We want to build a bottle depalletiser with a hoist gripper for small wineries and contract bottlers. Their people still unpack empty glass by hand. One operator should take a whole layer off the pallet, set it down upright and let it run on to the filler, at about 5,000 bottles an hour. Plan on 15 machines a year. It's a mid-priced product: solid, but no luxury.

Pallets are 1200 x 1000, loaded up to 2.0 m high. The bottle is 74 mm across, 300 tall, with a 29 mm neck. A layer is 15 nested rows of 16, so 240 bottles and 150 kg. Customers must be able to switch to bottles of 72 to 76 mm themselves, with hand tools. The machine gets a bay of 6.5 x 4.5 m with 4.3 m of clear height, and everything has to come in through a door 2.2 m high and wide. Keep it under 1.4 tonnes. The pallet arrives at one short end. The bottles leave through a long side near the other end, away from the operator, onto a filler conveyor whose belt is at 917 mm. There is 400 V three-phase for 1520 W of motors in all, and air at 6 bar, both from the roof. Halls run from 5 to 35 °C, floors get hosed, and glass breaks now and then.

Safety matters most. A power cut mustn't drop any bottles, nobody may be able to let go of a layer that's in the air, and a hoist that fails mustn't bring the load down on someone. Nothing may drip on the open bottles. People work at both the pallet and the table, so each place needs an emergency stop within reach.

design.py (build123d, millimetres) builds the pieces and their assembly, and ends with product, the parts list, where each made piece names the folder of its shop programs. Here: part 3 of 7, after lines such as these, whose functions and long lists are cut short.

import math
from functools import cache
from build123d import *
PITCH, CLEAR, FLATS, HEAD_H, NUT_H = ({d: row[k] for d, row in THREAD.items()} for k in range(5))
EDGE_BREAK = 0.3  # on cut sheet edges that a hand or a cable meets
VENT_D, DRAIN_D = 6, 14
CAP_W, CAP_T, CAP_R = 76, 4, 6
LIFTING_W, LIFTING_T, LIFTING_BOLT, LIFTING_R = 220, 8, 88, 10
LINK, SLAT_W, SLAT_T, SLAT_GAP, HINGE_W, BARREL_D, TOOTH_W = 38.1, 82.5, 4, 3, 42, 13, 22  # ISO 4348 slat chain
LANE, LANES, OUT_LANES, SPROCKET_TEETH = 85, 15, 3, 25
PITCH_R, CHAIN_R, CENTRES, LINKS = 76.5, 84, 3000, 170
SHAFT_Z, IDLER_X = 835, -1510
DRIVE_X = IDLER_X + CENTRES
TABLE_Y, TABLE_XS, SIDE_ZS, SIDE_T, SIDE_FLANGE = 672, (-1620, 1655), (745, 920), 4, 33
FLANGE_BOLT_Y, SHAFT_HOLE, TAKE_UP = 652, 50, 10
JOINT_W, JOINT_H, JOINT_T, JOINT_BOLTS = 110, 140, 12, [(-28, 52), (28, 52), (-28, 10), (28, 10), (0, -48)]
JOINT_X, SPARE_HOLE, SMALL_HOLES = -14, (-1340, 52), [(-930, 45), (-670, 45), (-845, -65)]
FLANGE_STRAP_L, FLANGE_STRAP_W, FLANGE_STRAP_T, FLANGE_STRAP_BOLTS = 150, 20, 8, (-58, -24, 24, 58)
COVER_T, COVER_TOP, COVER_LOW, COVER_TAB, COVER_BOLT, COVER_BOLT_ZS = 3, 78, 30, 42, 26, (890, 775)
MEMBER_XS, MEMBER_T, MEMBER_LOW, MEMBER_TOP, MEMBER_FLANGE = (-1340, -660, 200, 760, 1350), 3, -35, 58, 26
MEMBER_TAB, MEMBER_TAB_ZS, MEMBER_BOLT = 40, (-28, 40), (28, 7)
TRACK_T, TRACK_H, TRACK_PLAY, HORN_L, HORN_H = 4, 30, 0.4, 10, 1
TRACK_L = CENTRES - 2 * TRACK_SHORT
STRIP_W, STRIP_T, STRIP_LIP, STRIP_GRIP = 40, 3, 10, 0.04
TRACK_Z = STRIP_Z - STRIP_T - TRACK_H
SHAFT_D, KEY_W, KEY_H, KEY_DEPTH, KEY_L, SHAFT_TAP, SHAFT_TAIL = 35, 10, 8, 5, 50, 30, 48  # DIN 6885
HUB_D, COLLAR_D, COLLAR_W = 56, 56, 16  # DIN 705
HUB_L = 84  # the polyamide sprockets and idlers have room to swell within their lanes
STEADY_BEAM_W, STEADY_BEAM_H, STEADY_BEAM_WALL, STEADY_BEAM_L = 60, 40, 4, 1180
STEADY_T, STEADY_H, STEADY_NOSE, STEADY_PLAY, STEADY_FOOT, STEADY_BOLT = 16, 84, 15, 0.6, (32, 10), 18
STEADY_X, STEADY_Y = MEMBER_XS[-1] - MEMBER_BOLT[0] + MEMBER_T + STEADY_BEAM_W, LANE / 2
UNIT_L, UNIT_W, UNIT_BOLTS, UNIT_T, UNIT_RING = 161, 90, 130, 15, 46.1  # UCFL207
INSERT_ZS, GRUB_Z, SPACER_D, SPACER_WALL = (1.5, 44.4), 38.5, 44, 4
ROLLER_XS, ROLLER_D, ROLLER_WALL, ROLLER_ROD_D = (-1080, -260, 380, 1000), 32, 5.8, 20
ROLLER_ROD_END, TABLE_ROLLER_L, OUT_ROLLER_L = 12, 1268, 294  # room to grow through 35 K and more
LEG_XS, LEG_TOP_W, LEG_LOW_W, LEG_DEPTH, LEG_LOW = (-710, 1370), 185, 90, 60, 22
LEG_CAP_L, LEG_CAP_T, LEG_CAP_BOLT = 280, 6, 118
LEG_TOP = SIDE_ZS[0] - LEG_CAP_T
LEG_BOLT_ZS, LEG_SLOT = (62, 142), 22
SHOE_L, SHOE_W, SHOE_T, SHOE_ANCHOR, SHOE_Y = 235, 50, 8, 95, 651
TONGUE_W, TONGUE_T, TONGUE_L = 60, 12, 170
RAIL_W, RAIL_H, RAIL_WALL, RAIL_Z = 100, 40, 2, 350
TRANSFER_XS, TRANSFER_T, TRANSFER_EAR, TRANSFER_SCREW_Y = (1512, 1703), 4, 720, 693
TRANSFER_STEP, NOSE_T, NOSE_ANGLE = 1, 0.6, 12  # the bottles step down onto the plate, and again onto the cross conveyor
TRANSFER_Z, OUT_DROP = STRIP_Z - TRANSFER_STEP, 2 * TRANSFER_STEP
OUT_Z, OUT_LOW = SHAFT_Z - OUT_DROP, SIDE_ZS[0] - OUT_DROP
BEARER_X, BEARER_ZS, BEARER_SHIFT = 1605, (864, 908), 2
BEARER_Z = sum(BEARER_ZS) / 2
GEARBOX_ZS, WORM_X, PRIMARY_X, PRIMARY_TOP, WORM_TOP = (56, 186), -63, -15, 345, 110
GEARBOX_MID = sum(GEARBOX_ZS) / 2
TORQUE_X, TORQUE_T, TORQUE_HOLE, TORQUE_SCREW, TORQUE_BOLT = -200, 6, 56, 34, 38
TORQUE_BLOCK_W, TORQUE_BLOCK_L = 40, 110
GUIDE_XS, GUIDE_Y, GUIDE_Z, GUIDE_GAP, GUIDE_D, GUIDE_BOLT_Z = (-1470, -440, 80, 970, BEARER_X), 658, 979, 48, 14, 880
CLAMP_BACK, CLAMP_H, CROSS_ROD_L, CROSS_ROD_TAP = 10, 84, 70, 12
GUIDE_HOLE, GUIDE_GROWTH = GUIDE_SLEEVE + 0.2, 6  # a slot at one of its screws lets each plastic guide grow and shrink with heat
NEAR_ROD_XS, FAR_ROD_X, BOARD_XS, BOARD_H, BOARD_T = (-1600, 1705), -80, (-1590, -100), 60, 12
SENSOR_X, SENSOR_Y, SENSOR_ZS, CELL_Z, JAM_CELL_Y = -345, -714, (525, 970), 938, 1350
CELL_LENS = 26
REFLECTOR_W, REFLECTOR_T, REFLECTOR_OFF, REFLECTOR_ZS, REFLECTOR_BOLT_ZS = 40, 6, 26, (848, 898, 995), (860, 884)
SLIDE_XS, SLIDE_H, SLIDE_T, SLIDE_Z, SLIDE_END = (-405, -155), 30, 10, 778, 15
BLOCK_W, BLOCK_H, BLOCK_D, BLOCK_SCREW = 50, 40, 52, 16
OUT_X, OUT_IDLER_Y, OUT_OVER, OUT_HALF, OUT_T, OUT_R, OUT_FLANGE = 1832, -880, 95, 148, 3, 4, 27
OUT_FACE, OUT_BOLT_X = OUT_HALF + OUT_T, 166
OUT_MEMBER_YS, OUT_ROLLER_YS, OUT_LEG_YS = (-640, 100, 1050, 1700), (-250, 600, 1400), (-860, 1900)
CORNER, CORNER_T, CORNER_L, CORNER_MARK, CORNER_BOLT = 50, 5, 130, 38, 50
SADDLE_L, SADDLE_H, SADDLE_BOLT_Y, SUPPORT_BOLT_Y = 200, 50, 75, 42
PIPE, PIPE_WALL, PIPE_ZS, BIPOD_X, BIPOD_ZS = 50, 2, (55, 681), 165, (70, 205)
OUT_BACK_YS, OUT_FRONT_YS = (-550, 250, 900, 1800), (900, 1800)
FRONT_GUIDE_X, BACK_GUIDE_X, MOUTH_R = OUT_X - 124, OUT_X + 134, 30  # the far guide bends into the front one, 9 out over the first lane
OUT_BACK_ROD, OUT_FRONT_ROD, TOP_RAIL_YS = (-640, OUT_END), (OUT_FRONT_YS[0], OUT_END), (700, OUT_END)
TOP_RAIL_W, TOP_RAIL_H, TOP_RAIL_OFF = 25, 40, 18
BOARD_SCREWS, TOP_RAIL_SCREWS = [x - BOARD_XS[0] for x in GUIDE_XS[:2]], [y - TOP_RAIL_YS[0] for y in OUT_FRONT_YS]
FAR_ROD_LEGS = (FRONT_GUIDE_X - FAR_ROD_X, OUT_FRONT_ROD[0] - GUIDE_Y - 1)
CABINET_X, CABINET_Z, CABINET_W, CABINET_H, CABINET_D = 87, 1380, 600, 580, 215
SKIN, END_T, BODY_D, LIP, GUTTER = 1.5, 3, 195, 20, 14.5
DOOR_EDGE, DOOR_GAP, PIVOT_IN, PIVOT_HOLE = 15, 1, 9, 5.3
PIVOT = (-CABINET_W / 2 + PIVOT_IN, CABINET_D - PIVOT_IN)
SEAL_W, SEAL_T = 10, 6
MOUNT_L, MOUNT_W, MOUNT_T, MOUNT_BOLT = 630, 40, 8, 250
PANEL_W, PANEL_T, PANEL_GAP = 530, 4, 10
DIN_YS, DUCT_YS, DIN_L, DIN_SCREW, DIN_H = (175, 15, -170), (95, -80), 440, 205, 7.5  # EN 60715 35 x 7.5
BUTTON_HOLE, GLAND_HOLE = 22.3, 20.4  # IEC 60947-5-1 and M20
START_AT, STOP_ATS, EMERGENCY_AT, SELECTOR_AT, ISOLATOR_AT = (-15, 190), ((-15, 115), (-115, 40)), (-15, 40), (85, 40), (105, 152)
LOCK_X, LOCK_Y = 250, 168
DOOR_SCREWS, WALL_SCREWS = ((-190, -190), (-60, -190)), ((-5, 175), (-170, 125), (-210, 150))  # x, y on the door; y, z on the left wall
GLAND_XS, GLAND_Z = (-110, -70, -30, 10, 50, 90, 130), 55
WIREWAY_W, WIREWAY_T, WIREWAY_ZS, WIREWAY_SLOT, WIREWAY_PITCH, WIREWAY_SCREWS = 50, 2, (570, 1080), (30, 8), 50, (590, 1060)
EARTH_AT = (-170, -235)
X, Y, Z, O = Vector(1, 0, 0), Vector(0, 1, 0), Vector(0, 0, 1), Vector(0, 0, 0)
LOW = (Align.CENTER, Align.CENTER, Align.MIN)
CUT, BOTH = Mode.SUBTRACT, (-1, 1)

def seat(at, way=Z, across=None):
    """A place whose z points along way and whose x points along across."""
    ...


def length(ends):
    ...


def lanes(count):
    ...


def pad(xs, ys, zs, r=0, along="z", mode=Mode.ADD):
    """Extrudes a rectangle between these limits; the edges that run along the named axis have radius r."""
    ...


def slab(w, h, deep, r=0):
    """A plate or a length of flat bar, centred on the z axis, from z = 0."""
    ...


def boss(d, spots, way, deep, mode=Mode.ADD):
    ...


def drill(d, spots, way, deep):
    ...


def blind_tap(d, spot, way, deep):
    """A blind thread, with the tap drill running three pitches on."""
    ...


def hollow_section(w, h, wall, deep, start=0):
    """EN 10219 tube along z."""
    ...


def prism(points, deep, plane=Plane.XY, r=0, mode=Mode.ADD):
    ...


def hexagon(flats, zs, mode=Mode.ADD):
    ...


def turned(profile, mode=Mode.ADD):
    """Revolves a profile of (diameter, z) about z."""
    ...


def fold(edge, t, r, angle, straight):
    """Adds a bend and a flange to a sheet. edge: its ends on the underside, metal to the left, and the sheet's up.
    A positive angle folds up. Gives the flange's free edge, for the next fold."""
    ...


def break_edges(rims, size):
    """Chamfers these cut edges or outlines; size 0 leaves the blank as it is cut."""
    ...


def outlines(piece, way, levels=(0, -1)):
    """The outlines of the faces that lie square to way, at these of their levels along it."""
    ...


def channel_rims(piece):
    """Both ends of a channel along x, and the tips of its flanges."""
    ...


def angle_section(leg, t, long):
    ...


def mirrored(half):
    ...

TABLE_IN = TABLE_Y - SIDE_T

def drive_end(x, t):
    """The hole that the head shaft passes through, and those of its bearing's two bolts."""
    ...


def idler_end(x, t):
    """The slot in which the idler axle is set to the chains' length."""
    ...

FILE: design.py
def table_side(xs, near):
    """One length of a table side; the near ones are the far ones upside down."""
    t, up = SIDE_T, -1 if near else 1
    low, top = sorted(up * (z - SHAFT_Z) for z in SIDE_ZS)

    def holes(d, spots):
        if here := [(x, up * y, 0) for x, y in spots if xs[0] < x < xs[1]]:
            drill(d, here, Z, t)

    def flange_holes(d, places):
        drill(d, [(x, up * (SIDE_ZS[0] - SHAFT_Z), TABLE_Y - FLANGE_BOLT_Y) for x in places if xs[0] < x < xs[1]], Y * up, t)

    pad(xs, (low + 2 * t, top - 2 * t), (0, t))
    fold(((xs[0], low + 2 * t), (xs[1], low + 2 * t), Z), t, t, 90, SIDE_FLANGE - 2 * t)
    fold(((xs[1], top - 2 * t), (xs[0], top - 2 * t), Z), t, t, 90, SIDE_FLANGE - 2 * t)
    holes(CLEAR[10], [(x, MEMBER_BOLT[1]) for x in MEMBER_XS] + JOINT_BOLTS)
    holes(CLEAR[8], [(TABLE_XS[0] + COVER_BOLT, z - SHAFT_Z) for z in COVER_BOLT_ZS] + [(x, GUIDE_BOLT_Z - SHAFT_Z) for x in GUIDE_XS])
    holes(CLEAR[8], [(OUT_X - OUT_FACE - CORNER_MARK, s * CORNER_BOLT) for s in BOTH])
    holes(CLEAR[16], [SPARE_HOLE])
    flange_holes(CLEAR[8], [x + s * LEG_CAP_BOLT for x in LEG_XS for s in BOTH])
    flange_holes(CLEAR[10], [JOINT_X + x for x in FLANGE_STRAP_BOLTS])
    flange_holes(CLEAR[6], ROLLER_XS)
    if xs[1] > DRIVE_X:
        drive_end(DRIVE_X, t)
    else:
        idler_end(IDLER_X, t)
    if near:
        holes(CLEAR[10], [(DRIVE_X + TORQUE_X, s * TORQUE_BOLT) for s in BOTH])
        holes(CLEAR[6], [(x - s * SLIDE_END, SLIDE_Z - SHAFT_Z) for x, s in zip(SLIDE_XS, BOTH)])
        holes(CLEAR[8], SMALL_HOLES)
    else:
        holes(CLEAR[6], [(SENSOR_X - CELL_LENS, z - SHAFT_Z) for z in REFLECTOR_BOLT_ZS])


@cache
def make_near_infeed_side(edge=EDGE_BREAK):
    with BuildPart() as side:
        table_side((TABLE_XS[0], JOINT_X), True)
        break_edges(channel_rims(side), edge)
    return side.part


@cache
def make_far_infeed_side(edge=EDGE_BREAK):
    with BuildPart() as side:
        table_side((TABLE_XS[0], JOINT_X), False)
        break_edges(channel_rims(side), edge)
    return side.part


@cache
def make_near_drive_side(edge=EDGE_BREAK):
    with BuildPart() as side:
        table_side((JOINT_X, TABLE_XS[1]), True)
        break_edges(channel_rims(side), edge)
    return side.part


@cache
def make_far_drive_side(edge=EDGE_BREAK):
    with BuildPart() as side:
        table_side((JOINT_X, TABLE_XS[1]), False)
        break_edges(channel_rims(side), edge)
    return side.part


@cache
def make_joint_plate():
    with BuildPart() as plate:
        slab(JOINT_W, JOINT_H, JOINT_T, CAP_R)
        drill(10, [(x, y, 0) for x, y in JOINT_BOLTS], Z, JOINT_T)  # tapped M10
    return plate.part


@cache
def make_flange_strap():
    """Ties the lower flanges across the joint, where a full table pulls with 3 kN."""
    with BuildPart() as strap:
        slab(FLANGE_STRAP_W, FLANGE_STRAP_T, FLANGE_STRAP_L)
        drill(10, [(0, -FLANGE_STRAP_T / 2, FLANGE_STRAP_L / 2 + x) for x in FLANGE_STRAP_BOLTS], Y, FLANGE_STRAP_T)  # tapped M10
    return strap.part


def end_cover(half, lip_half, top_z, top_flange, r):
    """Closes a conveyor's idler end; its tabs lie inside the sides, which are 2 x half apart."""
    t = COVER_T
    bend = t + r
    w, low, top = half - bend, SIDE_ZS[0] - SHAFT_Z + bend, top_z - SHAFT_Z - bend
    pad((-w, w), (low, top), (0, t))
    if top_flange:
        fold(((lip_half, top), (-lip_half, top), Z), t, r, 90, top_flange - bend)
        fold(((-lip_half, low), (lip_half, low), Z), t, r, 90, COVER_LOW - bend)
    fold(((w, low + t), (w, top - t), Z), t, r, 90, COVER_TAB - bend)
    fold(((-w, top - t), (-w, low + t), Z), t, r, 90, COVER_TAB - bend)
    drill(CLEAR[8], [(-half, z - SHAFT_Z, COVER_BOLT) for z in COVER_BOLT_ZS], X, 2 * half)


@cache
def make_table_end_cover(edge=EDGE_BREAK):
    with BuildPart() as cover:
        end_cover(TABLE_IN, TABLE_Y - SIDE_FLANGE - 1, SIDE_ZS[1], COVER_TOP, COVER_T)
        flange_ends = [end for end in cover.edges().filter_by(Axis.Z) if end.length > 2 * COVER_T]
        break_edges(outlines(cover, Z, [-3, -2, -1]) + flange_ends, edge)
    return cover.part


@cache
def make_outfeed_end_cover():
    with BuildPart() as cover:
        end_cover(OUT_HALF, OUT_HALF - 10, TRANSFER_Z + OUT_DROP, COVER_LOW, OUT_R)
    return cover.part


def cross_member(half, count):
    """A folded web with a slot for each track."""
    t = MEMBER_T
    w, (low, top) = half - 2 * t, MEMBER_TAB_ZS
    with BuildSketch() as web:
        Polygon((-w, MEMBER_LOW), (w, MEMBER_LOW), (w, MEMBER_TOP), (-w, MEMBER_TOP), align=None)
        with Locations(*[(x, TRACK_Z - SHAFT_Z) for x in lanes(count + 1)]):
            Rectangle(TRACK_T + TRACK_PLAY, TRACK_H, align=(Align.CENTER, Align.MIN), mode=CUT)
    extrude(web.sketch, amount=t)
    fold(((t - w, MEMBER_LOW), (w - t, MEMBER_LOW), Z), t, t, 90, MEMBER_FLANGE)
    fold(((w, low), (w, top), Z), t, t, 90, MEMBER_TAB)
    fold(((-w, top), (-w, low), Z), t, t, 90, MEMBER_TAB)
    drill(CLEAR[10], [(-half, MEMBER_BOLT[1], MEMBER_BOLT[0])], X, 2 * half)


@cache
def make_table_member():
    with BuildPart() as member:
        cross_member(TABLE_IN, LANES)
    return member.part


@cache
def make_outfeed_member():
    with BuildPart() as member:
        cross_member(OUT_HALF, OUT_LANES)
    return member.part


@cache
def make_track():
    """The horn at its discharge end keeps the chains from dragging the wear strip along."""
    horn, top = TRACK_L - HORN_L, TRACK_H + HORN_H
    with BuildPart() as track:
        prism([(0, 0), (TRACK_L, 0), (TRACK_L, top), (horn, top), (horn, TRACK_H), (0, TRACK_H)], TRACK_T)
    return track.part


# A bar cap, from its running face: its two lips spring onto the track
STRIP_SECTION = mirrored([(STRIP_W / 2, 0), (STRIP_W / 2, -STRIP_T), (TRACK_T / 2 + STRIP_T, -STRIP_T), (TRACK_T / 2 + STRIP_T, -STRIP_T - STRIP_LIP),
                          ((TRACK_T - STRIP_GRIP) / 2, -STRIP_T - STRIP_LIP), ((TRACK_T - STRIP_GRIP) / 2, -STRIP_T)])[::-1]


@cache
def make_wear_strip():
    with BuildPart() as strip:
        prism(STRIP_SECTION, TRACK_L - HORN_L)
        prism([(0, 0), (0, 4 * STRIP_T), (1 - STRIP_T, 0)], STRIP_W, Plane.YZ.offset(-STRIP_W / 2), mode=CUT)  # lead-in
    return strip.part


def on_chain(k, radius):
    """The point at that radius over pin k, counted from the top of the sprocket at the origin; the idler is at -CENTRES."""
    half, k = divmod(k % LINKS, LINKS / 2)
    wrap = min(k, SPROCKET_TEETH / 4)
    angle, run = wrap * 4 * math.pi / SPROCKET_TEETH, min((k - wrap) * LINK, CENTRES)
    x, y = radius * math.sin(angle) - run, radius * math.cos(angle)
    return (-CENTRES - x, -y) if half else (x, y)


@cache
def make_slat_chain():
    """One closed lane of slats on their hinge band; the pockets for the sprocket's teeth are one channel."""
    gap = SLAT_GAP / LINK / 2
    slats = [on_chain(k + 0.5 + off, CHAIN_R - sunk) for k in range(LINKS) for off, sunk in ((-gap, 0), (0, SLAT_T - 1), (gap, 0))]
    crowns = {k: on_chain(k + 1, CHAIN_R) for k in range(LINKS) if (k + 1) % (LINKS / 2) < SPROCKET_TEETH / 4 + 0.5}
    outline = [spot for k in range(LINKS) for spot in slats[3 * k:3 * k + 3] + ([crowns[k]] if k in crowns else [])]
    with BuildPart() as chain:
        with BuildSketch(Plane.XY.offset(-SLAT_W / 2)):
            add(Face(Wire.make_polygon(outline[::-1])))
        extrude(amount=SLAT_W)
        under = 2 * (CHAIN_R - SLAT_T)
        for d, zs in ((2 * PITCH_R - BARREL_D, (-HINGE_W / 2, HINGE_W / 2)), (under - 3, (-TOOTH_W / 2 - 0.5, TOOTH_W / 2 + 0.5)),
                      (under, (-SLAT_W / 2, -HINGE_W / 2)), (under, (HINGE_W / 2, SLAT_W / 2))):
            with BuildSketch(Plane.XY.offset(zs[0])):
                with Locations((-CENTRES / 2, 0)):
                    SlotCenterToCenter(CENTRES, d)
            extrude(amount=length(zs), mode=CUT, clean=False)
    return chain.part


def chain_wheel_body(bore):
    rim, hub = 2 * PITCH_R - BARREL_D, HUB_L / 2
    half = [(bore + 2, hub), (HUB_D, hub), (HUB_D, 5), (rim - 14, 5), (rim - 14, HINGE_W / 2), (rim, HINGE_W / 2)]
    turned([(bore, hub - 1), *half, *[(d, -z) for d, z in half[::-1]], (bore, 1 - hub)])


@cache
def make_sprocket():
    with BuildPart() as sprocket:
        with BuildSketch():
            Circle(PITCH_R)
            with PolarLocations(PITCH_R, SPROCKET_TEETH):
                Circle(BARREL_D / 2 - 0.2, mode=CUT)
            Circle(PITCH_R - 10, mode=CUT)
        extrude(amount=TOOTH_W / 2, both=True)
        chain_wheel_body(SHAFT_D)
        pad((-KEY_W / 2, KEY_W / 2), (0, SHAFT_D / 2 + 3.3), (-LANE / 2, LANE / 2), mode=CUT)
    return sprocket.part


@cache
def make_idler():
    with BuildPart() as idler:
        chain_wheel_body(SHAFT_D + 0.2)
    return idler.part


@cache
def make_collar():
    with BuildPart() as collar:
        turned([(SHAFT_D, 0), (COLLAR_D, 0), (COLLAR_D, COLLAR_W), (SHAFT_D, COLLAR_W)])
        drill(8, [(0, 0, COLLAR_W / 2)], X, COLLAR_D)
    return collar.part


def head_shaft_sizes(face, count):
    """Ends of a head shaft about the conveyor's middle, and the middle and length of each keyway; +z is toward the gearbox."""
    return (-face - SHAFT_TAIL, face + GEARBOX_ZS[1]), [(0, count * LANE - 5), (face + GEARBOX_MID, KEY_L)]


def head_shaft(face, count):
    ends, keyways = head_shaft_sizes(face, count)
    boss(SHAFT_D, [(0, 0, ends[0])], Z, length(ends))
    for at, long in keyways:
        with BuildSketch(Plane(origin=(0, SHAFT_D / 2 - KEY_DEPTH, at), x_dir=Z, z_dir=Y)) as keyway:
            SlotOverall(long, KEY_W)
        extrude(keyway.sketch, amount=KEY_H, mode=CUT)
    blind_tap(12, (0, 0, ends[1]), -Z, SHAFT_TAP)


@cache
def make_table_shaft():
    with BuildPart() as shaft:
        head_shaft(TABLE_Y, LANES)
    return shaft.part


@cache
def make_steady_beam():
    """Stiffens the last cross member against the 1200 N that the middle of the head shaft puts on it."""
    with BuildPart() as beam:
        hollow_section(STEADY_BEAM_W, STEADY_BEAM_H, STEADY_BEAM_WALL, STEADY_BEAM_L)
        drill(8, [(STEADY_BEAM_W / 2 - STEADY_BOLT, -STEADY_BEAM_H / 2, STEADY_BEAM_L / 2 - STEADY_Y)], Y, STEADY_BEAM_WALL)  # tapped M8
    return beam.part


@cache
def make_shaft_steady():
    """An open saddle round two sprockets' hubs. Its back, at x = 0, bears on the beam and takes the chains' pull; its foot is bolted under the beam."""
    axis, under = DRIVE_X - STEADY_X, -STEADY_BEAM_H / 2
    with BuildPart() as steady:
        pad((0, axis + STEADY_NOSE), (-STEADY_H / 2, STEADY_H / 2), (0, STEADY_T), 5)
        with BuildSketch() as mouth:
            with Locations((axis + STEADY_NOSE, 0)):
                SlotCenterToCenter(2 * STEADY_NOSE, HUB_D + STEADY_PLAY)
        extrude(mouth.sketch, amount=STEADY_T, mode=CUT)
        pad((-STEADY_FOOT[0], 0), (under - STEADY_FOOT[1], under), (0, STEADY_T))
        drill(CLEAR[8], [(-STEADY_BOLT, under, STEADY_T / 2)], -Y, STEADY_FOOT[1])
    return steady.part


@cache
def make_outfeed_shaft():
    with BuildPart() as shaft:
        head_shaft(OUT_FACE, OUT_LANES)
    return shaft.part


def idler_axle(half):
    boss(SHAFT_D, [(0, 0, -half)], Z, 2 * half)
    for s in BOTH:
        blind_tap(16, (0, 0, s * half), Z * -s, SHAFT_TAP)


@cache
def make_table_axle():
    with BuildPart() as axle:
        idler_axle(TABLE_IN)
    return axle.part


@cache
def make_outfeed_axle():
    with BuildPart() as axle:
        idler_axle(OUT_HALF)
    return axle.part


@cache
def make_bearing_housing():
    ears = [(s * UNIT_BOLTS / 2, 0, 0) for s in BOTH]
    with BuildPart() as housing:
        prism([(-UNIT_BOLTS / 2 - 7, -13.5), (-20, -40), (20, -40), (UNIT_BOLTS / 2 + 7, -13.5), (UNIT_BOLTS / 2 + 7, 13.5), (20, 40), (-20, 40),
               (-UNIT_BOLTS / 2 - 7, 13.5)], UNIT_T)
        boss(UNIT_L - UNIT_BOLTS, ears, Z, UNIT_T)
        turned([(0, 0), (UNIT_W, 0), (UNIT_W, UNIT_T), (UNIT_W - 8, 34), (72, 34), (72, 29), (0, 29)])
        boss(7, [(0, 0, 25)], Y, UNIT_W / 2 + 8)  # grease nipple
        drill(UNIT_RING + 0.1, [O], Z, 34)
        drill(72, [O], Z, 9)
        drill(16, ears, Z, UNIT_T)
    return housing.part


@cache
def make_bearing_insert():
    with BuildPart() as ring:
        boss(UNIT_RING, [(0, 0, INSERT_ZS[0])], Z, length(INSERT_ZS))
        drill(SHAFT_D, [O], Z, INSERT_ZS[1])
        drill(8, [(0, 0, GRUB_Z)], Y, UNIT_RING)
    return ring.part


@cache
def make_gearbox_spacer():
    with BuildPart() as spacer:
        boss(SPACER_D, [O], Z, GEARBOX_ZS[0] - INSERT_ZS[1])
        drill(SPACER_D - 2 * SPACER_WALL, [O], Z, GEARBOX_ZS[0])
    return spacer.part


def roller_rod(half, bolt):
    boss(ROLLER_ROD_D, [(0, 0, -half)], Z, 2 * half)
    drill(CLEAR[6], [(0, -ROLLER_ROD_D / 2, s * bolt) for s in BOTH], Y, ROLLER_ROD_D)


@cache
def make_table_roller_rod():
    with BuildPart() as rod:
        roller_rod(FLANGE_BOLT_Y + ROLLER_ROD_END, FLANGE_BOLT_Y)
    return rod.part


@cache
def make_outfeed_roller_rod():
    with BuildPart() as rod:
        roller_rod(OUT_BOLT_X + ROLLER_ROD_END, OUT_BOLT_X)
    return rod.part


def roller(long):
    boss(ROLLER_D, [(0, 0, -long / 2)], Z, long)
    drill(ROLLER_D - 2 * ROLLER_WALL, [(0, 0, -long / 2)], Z, long)


@cache
def make_table_roller():
    with BuildPart() as tube:
        roller(TABLE_ROLLER_L)
    return tube.part


@cache
def make_outfeed_roller():
    with BuildPart() as tube:
        roller(OUT_ROLLER_L)
    return tube.part

@cache
def make_leg(edge=EDGE_BREAK):
    """A tapered channel; y is the height over the floor."""
    t = SIDE_T
    low, top = LEG_LOW_W / 2 - 2 * t, LEG_TOP_W / 2 - 2 * t
    corners = [(-low, LEG_LOW), (low, LEG_LOW), (top, LEG_TOP), (-top, LEG_TOP)]
    with BuildPart() as leg:
        with BuildSketch():
            Polygon(*corners, align=None)
            with Locations(*[(0, z) for z in LEG_BOLT_ZS]):
                SlotOverall(LEG_SLOT, CLEAR[10], rotation=90, mode=CUT)
        extrude(amount=t)
        fold((corners[1], corners[2], Z), t, t, 90, LEG_DEPTH - 2 * t)
        fold((corners[3], corners[0], Z), t, t, 90, LEG_DEPTH - 2 * t)
        break_edges(outlines(leg, Z, [-1]), edge)
    return leg.part


@cache
def make_leg_cap():
    """y = 0 is the table's outer face."""
    with BuildPart() as cap:
        pad((-LEG_CAP_L / 2, LEG_CAP_L / 2), (-LEG_DEPTH - LEG_CAP_T, 0), (0, LEG_CAP_T), 3)
        drill(CLEAR[8], [(s * LEG_CAP_BOLT, FLANGE_BOLT_Y - TABLE_Y, 0) for s in BOTH], Z, LEG_CAP_T)
    return cap.part


@cache
def make_leg_rail():
    with BuildPart() as rail:
        hollow_section(RAIL_W, RAIL_H, RAIL_WALL, 2 * TABLE_IN)
        drill(VENT_D, [(0, -RAIL_H / 2, TABLE_IN)], Y, RAIL_WALL)  # weld vent
    return rail.part


@cache
def make_shoe():
    with BuildPart() as shoe:
        slab(SHOE_L, SHOE_W, SHOE_T, 4)
        drill(CLEAR[10], [(s * SHOE_ANCHOR, 0, 0) for s in BOTH], Z, SHOE_T)
    return shoe.part


@cache
def make_shoe_tongue():
    with BuildPart() as tongue:
        slab(TONGUE_W, TONGUE_T, TONGUE_L)
        drill(10, [(0, -TONGUE_T / 2, z - SHOE_T) for z in LEG_BOLT_ZS], Y, TONGUE_T)  # tapped M10
    return tongue.part


@cache
def transfer_blank():
    long, inner, ear = length(TRANSFER_XS), TABLE_Y - SIDE_FLANGE - 2, TABLE_XS[1] + 3 - TRANSFER_XS[0]
    half = [(0, -inner), (ear, -inner), (ear, -TRANSFER_EAR), (long, -TRANSFER_EAR)]
    with BuildPart() as plate:
        prism([*half, *[(x, -y) for x, y in half[::-1]]], TRANSFER_T, r=2)
        drill(CLEAR[6], [(OUT_X - OUT_BOLT_X - TRANSFER_XS[0], s * TRANSFER_SCREW_Y, 0) for s in BOTH], Z, TRANSFER_T)
    return plate.part


@cache
def make_transfer_plate():
    """x = 0 is the nose, ground away underneath so that a bottle's heel is over it before the bottle can tip."""
    blank, rise = transfer_blank(), TRANSFER_T - NOSE_T
    with BuildPart() as plate:
        add(blank)
        break_edges(outlines(plate, Z), EDGE_BREAK)
        prism([(0, 0), (rise / math.tan(math.radians(NOSE_ANGLE)), 0), (0, rise)], 2 * TRANSFER_EAR, Plane.XZ.offset(-TRANSFER_EAR), mode=CUT)
    return plate.part


@cache
def make_transfer_bearer():
    """Carries the transfer plate, on the bolts of the last guide brackets; its slots set the nose to the chains."""
    with BuildPart() as bearer:
        t, w, inner = MEMBER_T, TABLE_IN - 2 * MEMBER_T, TABLE_Y - SIDE_FLANGE - 2
        low, top = [z - BEARER_Z for z in BEARER_ZS]
        prism(mirrored([(w, low), (w, top), (inner, top), (inner, TRANSFER_Z - BEARER_Z)]), t)
        fold(((w, low), (w, top), Z), t, t, 90, MEMBER_TAB)
        fold(((-w, top), (-w, low), Z), t, t, 90, MEMBER_TAB)
        with BuildSketch(Plane.YZ) as slot:
            with Locations((GUIDE_BOLT_Z - BEARER_Z, MEMBER_BOLT[0])):
                SlotCenterToCenter(2 * BEARER_SHIFT, CLEAR[8])
        extrude(slot.sketch, amount=TABLE_IN, both=True, mode=CUT)
    return bearer.part


def outfeed_side(back):
    """x = 0 is the idler axle, z = 0 the inner face; the flanges point outward. The front one lies upside down."""
    t, up, bend = OUT_T, 1 if back else -1, OUT_T + OUT_R
    xs = (-OUT_OVER, CENTRES + OUT_OVER)
    low, top = sorted(up * (z - OUT_Z) for z in (OUT_LOW, TRANSFER_Z))
    pad(xs, (low + bend, top - bend), (0, t))
    fold(((xs[0], low + bend), (xs[1], low + bend), Z), t, OUT_R, 90, OUT_FLANGE - bend)
    fold(((xs[1], top - bend), (xs[0], top - bend), Z), t, OUT_R, 90, OUT_FLANGE - bend)
    drive_end(CENTRES, t)
    idler_end(0, t)
    drill(CLEAR[10], [(y - OUT_IDLER_Y, up * MEMBER_BOLT[1], 0) for y in OUT_MEMBER_YS], Z, t)
    drill(CLEAR[8], [(COVER_BOLT - OUT_OVER, up * (z - SHAFT_Z), 0) for z in COVER_BOLT_ZS], Z, t)
    drill(CLEAR[8], [(y - OUT_IDLER_Y, up * (GUIDE_BOLT_Z - OUT_Z), 0) for y in (OUT_BACK_YS if back else OUT_FRONT_YS)], Z, t)
    under = [*OUT_ROLLER_YS, *[y + s * SADDLE_BOLT_Y for y in OUT_LEG_YS for s in BOTH]]
    drill(CLEAR[6], [(y - OUT_IDLER_Y, up * (SIDE_ZS[0] - SHAFT_Z), OUT_BOLT_X - OUT_HALF) for y in under], Y * up, t)
    if back:
        drill(CLEAR[10], [(CENTRES + TORQUE_X, s * TORQUE_BOLT, 0) for s in BOTH], Z, t)
    else:
        drill(CLEAR[8], [(i * (TABLE_Y + CORNER_MARK) - OUT_IDLER_Y, j * CORNER_BOLT - OUT_DROP, 0) for i in BOTH for j in BOTH], Z, t)
        drill(CLEAR[6], [(s * TRANSFER_SCREW_Y - OUT_IDLER_Y, low, OUT_BOLT_X - OUT_HALF) for s in BOTH], Y, t)
        drill(CLEAR[6], [(JAM_CELL_Y - OUT_IDLER_Y, OUT_Z - z, 0) for z in REFLECTOR_BOLT_ZS], Z, t)


@cache
def make_outfeed_front_side(edge=EDGE_BREAK):
    with BuildPart() as side:
        outfeed_side(False)
        break_edges(channel_rims(side), edge)
    return side.part


@cache
def make_outfeed_back_side(edge=EDGE_BREAK):
    with BuildPart() as side:
        outfeed_side(True)
        break_edges(channel_rims(side), edge)
    return side.part


@cache
def make_corner_angle():
    """Ties the cross conveyor to the table against the thrust of the bottles."""
    zs = [CORNER_L / 2 + s * CORNER_BOLT for s in BOTH]
    with BuildPart() as angle:
        angle_section(CORNER, CORNER_T, CORNER_L)
        drill(CLEAR[8], [(CORNER_MARK, 0, z) for z in zs], Y, CORNER_T)
        drill(CLEAR[8], [(0, CORNER_MARK, z) for z in zs], X, CORNER_T)
    return angle.part


@cache
def make_saddle(edge=EDGE_BREAK):
    """A hat section that carries both sides on one leg and catches drips."""
    t, r, bend, half = OUT_T, OUT_R, OUT_T + OUT_R, SADDLE_L / 2
    w = OUT_FACE - bend
    with BuildPart() as saddle:
        slab(2 * w, SADDLE_L, t)
        for s in BOTH:
            web = fold(((s * w, -s * half), (s * w, s * half), Z), t, r, 90, SADDLE_H - 2 * bend)
            fold(web, t, r, -90, OUT_FLANGE - bend)
        drill(CLEAR[6], [(i * OUT_BOLT_X, j * SADDLE_BOLT_Y, SADDLE_H - t) for i in BOTH for j in BOTH], Z, t)
        drill(CLEAR[8], [(0, s * SUPPORT_BOLT_Y, 0) for s in BOTH], Z, t)
        break_edges(outlines(saddle, X) + outlines(saddle, Y), edge)
    return saddle.part


@cache
def make_outfeed_leg(edge=EDGE_BREAK):
    with BuildPart() as leg:
        hollow_section(PIPE, PIPE, PIPE_WALL, length(PIPE_ZS))
        break_edges(leg.edges().group_by(Axis.Z)[0], edge)
    return leg.part


def pipe_socket(zs):
    pad((-PIPE / 2, PIPE / 2), (-PIPE / 2, PIPE / 2), zs, 2 * PIPE_WALL, mode=CUT)


@cache
def make_support_head():
    """z = 0 is the top of the leg."""
    top = OUT_LOW - SADDLE_H - PIPE_ZS[1]
    with BuildPart() as head:
        slab(70, 112, top, 8)
        pad((-34, 34), (-34, 34), (-40, 0), 8)
        pipe_socket((-40, 0))
        drill(8, [(0, s * SUPPORT_BOLT_Y, 0) for s in BOTH], Z, top)
    return head.part


@cache
def make_bipod():
    """z is the height over the floor."""
    low, top = BIPOD_ZS
    feet = [(s * BIPOD_X, 0, low) for s in BOTH]
    with BuildPart() as base:
        arch = mirrored([(30, low + 45), (BIPOD_X - 45, low + 35), (BIPOD_X - 18, low), (BIPOD_X + 18, low), (BIPOD_X + 12, low + 70), (40, top - 10)])
        prism(arch, 40, Plane.XZ.offset(-20), 6)
        pad((-38, 38), (-38, 38), (low + 40, top), 10)
        pad((-14, 14), (-58, -36), (low + 55, top - 10), 5, "x")  # the lug of its clamping screw
        pipe_socket((low, top))
        drill(12, feet, Z, 45)
    return base.part


@cache
def make_levelling_foot():
    with BuildPart() as foot:
        turned([(0, 0), (70, 0), (70, 6), (26, 22), (12, 22), (12, 100), (0, 100)])
        hexagon(17, (24, 32))
    return foot.part


# ---- Guides: x runs along the guide, y up from the cross rod, z away from the bottles
@cache
def make_guide_bracket():
    bolt = GUIDE_BOLT_Z - GUIDE_Z
    with BuildPart() as bracket:
        prism([(bolt - 20, 0), (bolt + 20, 0), (bolt + 26, 28), (20, 28), (20, 54), (bolt + 35, 54), (bolt - 20, 20)], 44, Plane.YZ.offset(-22), 4)
        pad((-16, 16), (bolt + 40, -20), (40, 54), 4, mode=CUT)
        drill(CLEAR[8], [(0, bolt, 0)], Z, 10)
        drill(24, [(0, bolt, 10)], Z, 44)
        drill(GUIDE_D, [O], Z, 54)
    return bracket.part


@cache
def make_cross_rod():
    with BuildPart() as rod:
        boss(GUIDE_D, [O], Z, CROSS_ROD_L)
        blind_tap(6, O, Z, CROSS_ROD_TAP)
    return rod.part


@cache
def make_guide_clamp():
    with BuildPart() as clamp:
        pad((-20, 20), (-CLAMP_H / 2, CLAMP_H / 2), (-4, 32), 6, "x")
        drill(GUIDE_D, [(-20, s * GUIDE_GAP / 2, 0) for s in BOTH], X, 40)
        drill(GUIDE_D, [(0, 0, CLAMP_BACK)], Z, 30)
        drill(6, [(0, CLAMP_H / 2, TOP_RAIL_OFF)], -Y, 14)
    return clamp.part


@cache
def make_near_guide_rod():
    with BuildPart() as rod:
        boss(GUIDE_D, [O], Z, length(NEAR_ROD_XS))
    return rod.part


@cache
def make_far_guide_rod():
    """Leads the bottles round the corner, and meets the front rod in the first clamp of the cross conveyor."""
    long, tail = FAR_ROD_LEGS
    with BuildPart() as rod:
        with BuildLine() as path:
            FilletPolyline((0, 0), (long, 0), (long, tail), radius=MOUTH_R)
        with BuildSketch(Plane.YZ):
            Circle(GUIDE_D / 2)
        sweep(path=path.wire())
    return rod.part


@cache
def make_back_guide_rod():
    with BuildPart() as rod:
        boss(GUIDE_D, [O], Z, length(OUT_BACK_ROD))
    return rod.part


@cache
def make_front_guide_rod():
    with BuildPart() as rod:
        boss(GUIDE_D, [O], Z, length(OUT_FRONT_ROD))
    return rod.part


def slot_and_hole(t, slot, hole):
    """Through a plastic guide: the slot slides on its sleeve, and the hole downstream holds the guide in place."""
    with BuildSketch(Plane(origin=(0, 0, slot), x_dir=Z, z_dir=X)) as outline:
        SlotCenterToCenter(2 * GUIDE_GROWTH, GUIDE_HOLE)
    extrude(outline.sketch, amount=t / 2, both=True, mode=CUT)
    drill(GUIDE_HOLE, [(-t / 2, 0, hole)], X, t)


@cache
def make_guide_board():
    with BuildPart() as board:
        slab(BOARD_T, BOARD_H, length(BOARD_XS))
        slot_and_hole(BOARD_T, *BOARD_SCREWS)
    return board.part


@cache
def make_top_rail():
    with BuildPart() as rail:
        slab(TOP_RAIL_H, TOP_RAIL_W, length(TOP_RAIL_YS))
        slot_and_hole(TOP_RAIL_H, *TOP_RAIL_SCREWS)
    return rail.part


@cache
def make_sensor_slide():
    """x = 0 is under the sensor's rod."""
    xs = [x - SENSOR_X for x in SLIDE_XS]
    with BuildPart() as slide:
        pad(xs, (-SLIDE_H / 2, SLIDE_H / 2), (0, SLIDE_T), 3)
        drill(CLEAR[6], [(x - s * SLIDE_END, 0, 0) for x, s in zip(xs, BOTH)], Z, SLIDE_T)
        drill(6, [(k * BLOCK_SCREW, 0, 0) for k in range(-1, 10, 2)], Z, SLIDE_T)  # tapped for the block, in five places
    return slide.part


@cache
def make_sensor_block():
    rod = -SENSOR_Y - TABLE_Y - SLIDE_T
    with BuildPart() as block:
        slab(BLOCK_W, BLOCK_H, BLOCK_D)
        drill(GUIDE_D + 0.1, [(0, -BLOCK_H / 2, rod)], Y, BLOCK_H)
        drill(CLEAR[6], [(s * BLOCK_SCREW, 0, 0) for s in BOTH], Z, BLOCK_D)
        drill(6, [(0, 0, rod)], Z, BLOCK_D)  # tapped for the set screw
    return block.part


@cache
def make_sensor_rod():
    with BuildPart() as rod:
        boss(GUIDE_D, [O], Z, length(SENSOR_ZS))
    return rod.part


@cache
def make_photocell():
    """Its clip grips a rod along z, and it looks along +y."""
    with BuildPart() as cell:
        pad((-38, 12), (-24, 4), (-22, 22), 3)
        boss(18, [(-CELL_LENS, 4, 0)], Y, 1)
        boss(10, [(-CELL_LENS, -24, 0)], -Y, 12)
        drill(GUIDE_D, [(0, 0, -22)], Z, 44)
    return cell.part


@cache
def make_reflector():
    """Its holder is cranked out past a side's flange. y = 0 is the height of the table's beam."""
    low, knee, top = [z - CELL_Z for z in REFLECTOR_ZS]
    xs, t = (-REFLECTOR_W / 2, REFLECTOR_W / 2), REFLECTOR_T
    with BuildPart() as reflector:
        pad(xs, (low, knee), (0, t))
        pad(xs, (knee, knee + t), (0, REFLECTOR_OFF))
        pad(xs, (knee, top), (REFLECTOR_OFF, REFLECTOR_OFF + t))
        drill(CLEAR[6], [(0, z - CELL_Z) for z in REFLECTOR_BOLT_ZS], Z, t)
    return reflector.part


# ---- Gearmotors, bought units: z = 0 is the conveyor's side, z runs outward along the head shaft, y toward the motor
TORQUE_SCREWS = [(i * TORQUE_SCREW, j * TORQUE_SCREW) for i in BOTH for j in BOTH]


@cache
def make_torque_arm():
    end, half = TORQUE_X - TORQUE_BLOCK_W / 2, TORQUE_BLOCK_L / 2
    with BuildPart() as arm:
        pad((end, half), (-half, half), (0, TORQUE_T), LIFTING_R)
        drill(TORQUE_HOLE, [O], Z, TORQUE_T)
        drill(CLEAR[8], TORQUE_SCREWS, Z, TORQUE_T)
        drill(CLEAR[10], [(TORQUE_X, s * TORQUE_BOLT, 0) for s in BOTH], Z, TORQUE_T)
    return arm.part


@cache
def make_torque_block():
    deep = GEARBOX_ZS[0] - TORQUE_T
    with BuildPart() as block:
        slab(TORQUE_BLOCK_W, deep, TORQUE_BLOCK_L)
        drill(CLEAR[10], [(0, -deep / 2, TORQUE_BLOCK_L / 2 + s * TORQUE_BOLT) for s in BOTH], Y, deep)
    return block.part


@cache
def make_worm_case():
    near, far = GEARBOX_ZS
    with BuildPart() as case:
        turned([(0, near), (124, near), (130, near + 12), (160, near + 14), (178, near + 32), (178, far - 32), (160, far - 14), (130, far - 12), (124, far), (0, far)])
        pad((WORM_X - 44, 62), (-112, 70), (near + 16, far - 16), 26, "y")
        boss(100, [(WORM_X, 60, GEARBOX_MID)], Y, WORM_TOP - 70)
        boss(128, [(WORM_X, WORM_TOP - 10, GEARBOX_MID)], Y, 10)
        with Locations((0, 0, far)):
            with PolarLocations(50, 6):
                Cylinder(6, 5, align=LOW)  # the cover's screws
        drill(150, [(0, 0, near + 26)], Z, length(GEARBOX_ZS) - 52)
        drill(80, [(0, 0, near + 9)], Z, length(GEARBOX_ZS) - 18)
        drill(72, [(0, 0, near)], Z, length(GEARBOX_ZS))
        drill(47, [(WORM_X, -100, GEARBOX_MID)], Y, 100 + WORM_TOP)
        drill(8, [(x, y, near) for x, y in TORQUE_SCREWS], Z, 16)
    return case.part


@cache
def make_worm_wheel():
    """The bronze wheel on its hollow shaft."""
    near, far = GEARBOX_ZS
    with BuildPart() as wheel:
        turned([(SHAFT_D, near + 1), (SHAFT_D + 2, near), (50, near), (50, GEARBOX_MID - 13), (101, GEARBOX_MID - 13), (101, GEARBOX_MID + 13),
                (50, GEARBOX_MID + 13), (50, far), (SHAFT_D, far)])
        pad((-KEY_W / 2, KEY_W / 2), (0, SHAFT_D / 2 + 3.3), GEARBOX_ZS, mode=CUT)
    return wheel.part


@cache
def make_torque_limiter():
    """Friction cone, disc springs and setting nut, through which the table's worm wheel drives its hollow shaft; it slips at 180 N m."""
    with BuildPart() as limiter:
        turned([(50, 0), (88, 0), (88, 7), (80, 7), (68, 13), (68, 22), (50, 22)])
    return limiter.part


@cache
def make_worm(top, wheel):
    """Along z, with its middle at the wheel; wheel: the first stage's gear on its end, if it has one."""
    with BuildPart() as worm:
        turned([(0, -98), (20, -98), (20, -25), (24, -25), (24, 25), (20, 25), (20, top), (0, top)])
        if wheel:
            boss(wheel, [(0, 0, top)], -Z, 18)
    return worm.part


@cache
def make_primary_case():
    """The first gear stage, along z from the worm case's flange; x = 0 is the motor's axis."""
    top, worm = PRIMARY_TOP - WORM_TOP, WORM_X - PRIMARY_X
    with BuildPart() as case:
        boss(128, [(worm, 0, 0)], Z, 10)
        for wall, mode in ((0, Mode.ADD), (6, CUT)):
            for z, x, w, deep, r in ((10, worm / 2, 130, 100, 44), (28, worm / 2, 130, 100, 44), (34, -12, 140, 124, 40), (120, -5, 176, 160, 36),
                                     (126, -5, 204, 190, 24), (205 - wall, -5, 204, 190, 24), (top - 12 - wall, 0, 150, 150, 40)):
                with BuildSketch(Plane.XY.offset(z + (wall if z in (120, 126) else 0))):
                    with Locations((x, 0)):
                        RectangleRounded(w - 2 * wall, deep - 2 * wall, r - wall)
            loft(ruled=True, mode=mode)
        boss(146, [(0, 0, top - 12)], Z, 12)
        with Locations(Pos(20, -92, 78) * Rot(0, 90, 0)):
            Torus(17, 4.5)  # lifting eye
        boss(14, [(x, -95, z) for x in (-60, 50) for z in (142, 190)], -Y, 5)
        drill(47, [(worm, 0, 0)], Z, 10)
        drill(30, [(0, 0, top - 20)], Z, 20)
    return case.part


# The motors stand along z from their flange
@cache
def make_motor_frame(side):
    """side: the way along x that the cable gland points."""
    with BuildPart() as frame:
        with BuildSketch(Plane.XY.offset(10)):
            Circle(60)
            with PolarLocations(64, 28):
                Rectangle(14, 3)
        extrude(amount=125)
        boss(140, [O], Z, 10)
        pad((-42, 42), (55, 112), (25, 115), 8, "y")  # terminal box
        boss(22, [(42 * side, 85, 70)], X * side, 20)
        drill(11.5, [(30 * side, 85, 70)], X * side, 32)
        drill(110, [(0, 0, 11)], Z, 113)
        drill(35, [O], Z, 135)
    return frame.part


@cache
def make_fan_guard():
    with BuildPart() as guard:
        pad((-73, 73), (-73, 73), (135, 220), 44)
        fillet(guard.edges().group_by(Axis.Z)[-1], 22)
        drill(132, [(0, 0, 135)], Z, 70)
        drill(100, [(0, 0, 205)], Z, 13)
        for k in range(-3, 4):
            pad((-32, 32), (11 * k - 3, 11 * k + 3), (215, 220), mode=CUT)
    return guard.part


@cache
def make_motor_rotor(pinion):
    """With its fan; pinion: the length of the shaft end that is cut as a gear."""
    with BuildPart() as rotor:
        turned([(0, 0), (15, 0), (15, 35), (63, 35), (63, 100), (15, 100), (15, 160), (116, 160), (116, 163), (15, 166), (15, 185), (0, 185)])
        with Locations((0, 0, 174)):
            with PolarLocations(40, 7):
                Box(34, 2, 24)
        if pinion:
            boss(8, [O], -Z, pinion)
    return rotor.part


# ================================================================ Cabinet
BODY_H = CABINET_H - 2 * END_T
DOOR_H = BODY_H - 2 * DOOR_GAP
MOUNT_BOLTS = [(i * MOUNT_BOLT, j * MOUNT_BOLT) for i in BOTH for j in BOTH]
CONTROLS = [START_AT, *STOP_ATS, EMERGENCY_AT, SELECTOR_AT, ISOLATOR_AT]
LOCKS = [(LOCK_X, s * LOCK_Y) for s in BOTH]


@cache
def make_cabinet_rail(edge=EDGE_BREAK):
    with BuildPart() as rail:
        slab(MOUNT_L, MOUNT_W, MOUNT_T, 3)
        drill(8, [(s * MOUNT_BOLT, 0, 0) for s in BOTH], Z, MOUNT_T)  # tapped M8
        drill(CLEAR[10], [(-CABINET_X, 0, 0)], Z, MOUNT_T)
        break_edges(outlines(rail, Z), edge)
    return rail.part


@cache
def make_cabinet_body():
    t, w, h = SKIN, CABINET_W / 2 - 2 * SKIN, BODY_H / 2
    with BuildPart() as body:
        slab(2 * w, BODY_H, t)
        for s in BOTH:
            side = fold(((s * w, -s * h), (s * w, s * h), Z), t, t, 90, BODY_D - 4 * t)
            a, b, up = fold(side, t, t, 90, LIP - 4 * t)
            short = Y * (s * 4 * t)  # the gutter ends inside the door's flanges
            fold((a + short, b - short, up), t, t, -90, GUTTER - t)
        drill(CLEAR[8], MOUNT_BOLTS, Z, t)
        drill(CLEAR[10], [(-CABINET_X, s * MOUNT_BOLT) for s in BOTH], Z, t)
        drill(CLEAR[4], [(-CABINET_W / 2, y, z) for y, z in WALL_SCREWS], X, t)
    return body.part


@cache
def make_cabinet_sill():
    """Carries the gutter across the top or the bottom of the opening."""
    t, w, top = SKIN, CABINET_W / 2 - LIP, BODY_H / 2
    low = CABINET_H / 2 - LIP + 2 * t
    with BuildPart() as sill:
        prism(mirrored([(w, low), (w, top - 4 * t), (w + 2 * t, top - 4 * t), (w + 2 * t, top)]), t)
        fold(((-w, low), (w, low), Z), t, t, 90, GUTTER - t)
    return sill.part


def cabinet_end():
    """y runs from the door back to 0."""
    pad((-CABINET_W / 2, CABINET_W / 2), (-CABINET_D, 0), (0, END_T), 2 * SKIN)
    drill(5, [(PIVOT[0], -PIVOT[1])], Z, END_T)  # tapped for the door's pivot


@cache
def make_cabinet_roof(edge=EDGE_BREAK):
    with BuildPart() as plate:
        cabinet_end()
        break_edges(outlines(plate, Z), edge)
    return plate.part


@cache
def make_gland_plate(edge=EDGE_BREAK):
    with BuildPart() as plate:
        cabinet_end()
        break_edges(outlines(plate, Z), edge)
        drill(GLAND_HOLE, [(x, -GLAND_Z) for x in GLAND_XS], Z, END_T)
    return plate.part


@cache
def make_door(edge=EDGE_BREAK):
    """z = 0 is its inner face."""
    t = SKIN
    w, h = CABINET_W / 2 - 2 * t, DOOR_H / 2 - 2 * t
    with BuildPart() as door:
        slab(2 * w, 2 * h, t)
        for s in BOTH:
            fold(((s * w, -s * (h - t)), (s * w, s * (h - t)), Z), t, t, -90, DOOR_EDGE - 2 * t)
            fold(((s * (w - 0.5), s * h), (-s * (w - 0.5), s * h), Z), t, t, -90, DOOR_EDGE - 2 * t)
        drill(BUTTON_HOLE, CONTROLS + LOCKS, Z, t)
        drill(CLEAR[4], DOOR_SCREWS, Z, t)
        drill(PIVOT_HOLE, [(PIVOT[0], -DOOR_H / 2, t - PIVOT_IN)], Y, DOOR_H)
        break_edges(outlines(door, Z, [0]), edge)
    return door.part


@cache
def make_door_seal():
    """A closed frame; the gutter's edge sinks a third of its thickness into it."""
    w, h = CABINET_W - 2 * LIP + SKIN, CABINET_H - 2 * LIP + SKIN
    with BuildPart() as seal:
        with BuildSketch():
            Rectangle(w + SEAL_W, h + SEAL_W)
            Rectangle(w - SEAL_W, h - SEAL_W, mode=CUT)
        extrude(amount=SEAL_T)
    return seal.part


@cache
def make_mounting_panel():
    with BuildPart() as panel:
        slab(PANEL_W, PANEL_W, PANEL_T, 5)
        drill(CLEAR[8], MOUNT_BOLTS, Z, PANEL_T)
        drill(4, [(s * DIN_SCREW, y) for s in BOTH for y in DIN_YS + DUCT_YS] + [EARTH_AT], Z, PANEL_T)  # tapped M4
    return panel.part


@cache
def make_din_rail():
    with BuildPart() as rail:
        prism(mirrored([(13.5, 0), (13.5, DIN_H - 1), (17.5, DIN_H - 1), (17.5, DIN_H), (12.5, DIN_H), (12.5, 1)]), DIN_L, Plane.YZ.offset(-DIN_L / 2))
        drill(CLEAR[4], [(s * DIN_SCREW, 0) for s in BOTH], Z, 1)
    return rail.part


@cache
def make_duct():
    with BuildPart() as duct:
        prism(mirrored([(15, 0), (15, 45), (13.5, 45), (13.5, 1)]), DIN_L, Plane.YZ.offset(-DIN_L / 2))
        with Locations((0, 0, 30)):
            with GridLocations(20, 0, 21, 1):
                Box(8, 40, 40, mode=CUT)
        drill(CLEAR[4], [(s * DIN_SCREW, 0) for s in BOTH], Z, 1)
    return duct.part


@cache
def make_rail_device(wide, high, deep, poles):
    """A stepped housing that clips on the rail at z = 0, with a screw terminal for each pole at both ends."""
    with BuildPart() as device:
        outline = mirrored([(high / 2, -4), (high / 2, 0.65 * deep), (high / 4, 0.65 * deep), (high / 4, deep)])
        prism(outline, wide, Plane.YZ.offset(-wide / 2))
        prism(mirrored([(15, -4), (15, -1), (17.5, -1), (17.5, 0)]), wide, Plane.YZ.offset(-wide / 2), mode=CUT)
        step = wide / poles
        drill(min(7, step - 2), [((k + 0.5) * step - wide / 2, s * 0.38 * high, 0.65 * deep) for k in range(poles) for s in BOTH], -Z, 6)
    return device.part


@cache
def make_control_head(d, high, grip):
    """The front of a 22 mm control, with a cap of diameter d, or a turning grip."""
    with BuildPart() as head:
        turned([(0, -13), (22, -13), (22, 0), (29.5, 0), (29.5, 9), (22, 11), (22, high - 10), (d, high - 9), (d, high - 4), (d - 8, high), (0, high)])
        if grip:
            pad((-4, 4), (-d / 2, d / 2), (high - 2, high + grip), 3)
    return head.part


@cache
def make_contact_block(wide, deep):
    """The ring nut and the contacts behind the door."""
    with BuildPart() as block:
        boss(29, [O], Z, 14)
        pad((-wide / 2, wide / 2), (-20, 20), (14, deep), 2)
        drill(22, [O], Z, 13)
    return block.part


@cache
def make_lock_housing():
    with BuildPart() as housing:
        turned([(12.1, -SKIN - 18), (22, -SKIN - 18), (22, 0), (28, 0), (26, 5), (12.1, 5)])
    return housing.part


@cache
def make_lock_cam():
    """The wing knob and its spindle."""
    behind = BODY_D - SKIN - CABINET_D
    with BuildPart() as cam:
        turned([(0, behind), (18, behind), (18, -SKIN - 18.1), (12, -SKIN - 18.1), (12, 5.1), (26, 5.1), (26, 16), (0, 16)])
        pad((-20, 20), (-6, 6), (14, 36), 5)
        pad((-4, 4), (-4, 4), (behind - 3.5, behind))
        drill(6, [(0, 0, behind - 3.5)], Z, 12)
    return cam.part


@cache
def make_lock_tongue():
    """It turns behind the cabinet's lip."""
    with BuildPart() as tongue:
        prism(mirrored([(3, 0), (9, 2.5), (9, 4)]), CABINET_W / 2 - LOCK_X - 20, Plane.YZ.offset(12))  # ramps that draw the door in
        pad((-10, 12), (-9, 9), (0, 4))
        pad((-4.05, 4.05), (-4.05, 4.05), (0, 4), mode=CUT)
    return tongue.part


@cache
def make_wireway(edge=EDGE_BREAK):
    """The slotted strip that the cables are tied to; y = 0 is its lower end."""
    long = length(WIREWAY_ZS)
    with BuildPart() as strip:
        with BuildSketch():
            with Locations((0, long / 2)):
                RectangleRounded(WIREWAY_W, long, 3)
                with GridLocations(WIREWAY_W / 2, WIREWAY_PITCH, 2, int(long / WIREWAY_PITCH) - 1):
                    SlotOverall(*WIREWAY_SLOT, rotation=90, mode=CUT)
        extrude(amount=WIREWAY_T)
        break_edges(strip.faces().filter_by(Axis.Z).wires(), edge)
        drill(CLEAR[4], [(0, z - WIREWAY_ZS[0]) for z in WIREWAY_SCREWS], Z, WIREWAY_T)
    return strip.part


@cache
def make_earth_lug():
    with BuildPart() as lug:
        boss(12, [O], Z, 1)
        pad((0, 14), (-3, 3), (0, 1))
        boss(8.4, [(10, 0, 4)], X, 10)
        drill(5.2, [(10, 0, 4)], X, 10)
        drill(6.4, [O], Z, 1)
    return lug.part


@cache
def make_gun_clip():
    with BuildPart() as clip:
        prism(mirrored([(15, 0), (15, 24), (17, 28), (16, 28), (14, 24), (14, 1)]), 14, Plane.XZ.offset(-7))
        drill(CLEAR[4], [O], Z, 1)
    return clip.part


@cache
def make_blow_gun():
    """Its neck, at the origin, is pushed into the clip."""
    with BuildPart() as gun:
        prism([(-14, 12), (-14, -12), (-40, -30), (-40, -70), (-14, -70), (-10, -40), (110, -120), (125, -100), (14, -14), (14, 12)], 20, r=4)
        with Locations(Plane(origin=(117.5, -110, 10), z_dir=(4, -3, 0))):
            Cylinder(4.1, 30, mode=CUT)
    return gun.part


# ================================================================ Where the copies stand
# AT lists the places of each piece's copies. Screws and nuts point along z, the way that they come off.
AT = {}


def place(name, *places):
    AT.setdefault(name, []).extend(places)


def bolted(name, head, grip, sleeve=None, plate=0):
    """A bolt with its head at that place, and its nut beyond the grip; a crush sleeve begins behind the plate."""
    if sleeve:
        place(sleeve, head * Pos(0, 0, -plate))
    place(f"{name} bolt", head)
    place(f"{name} nut", head * seat((0, 0, -grip), -Z))
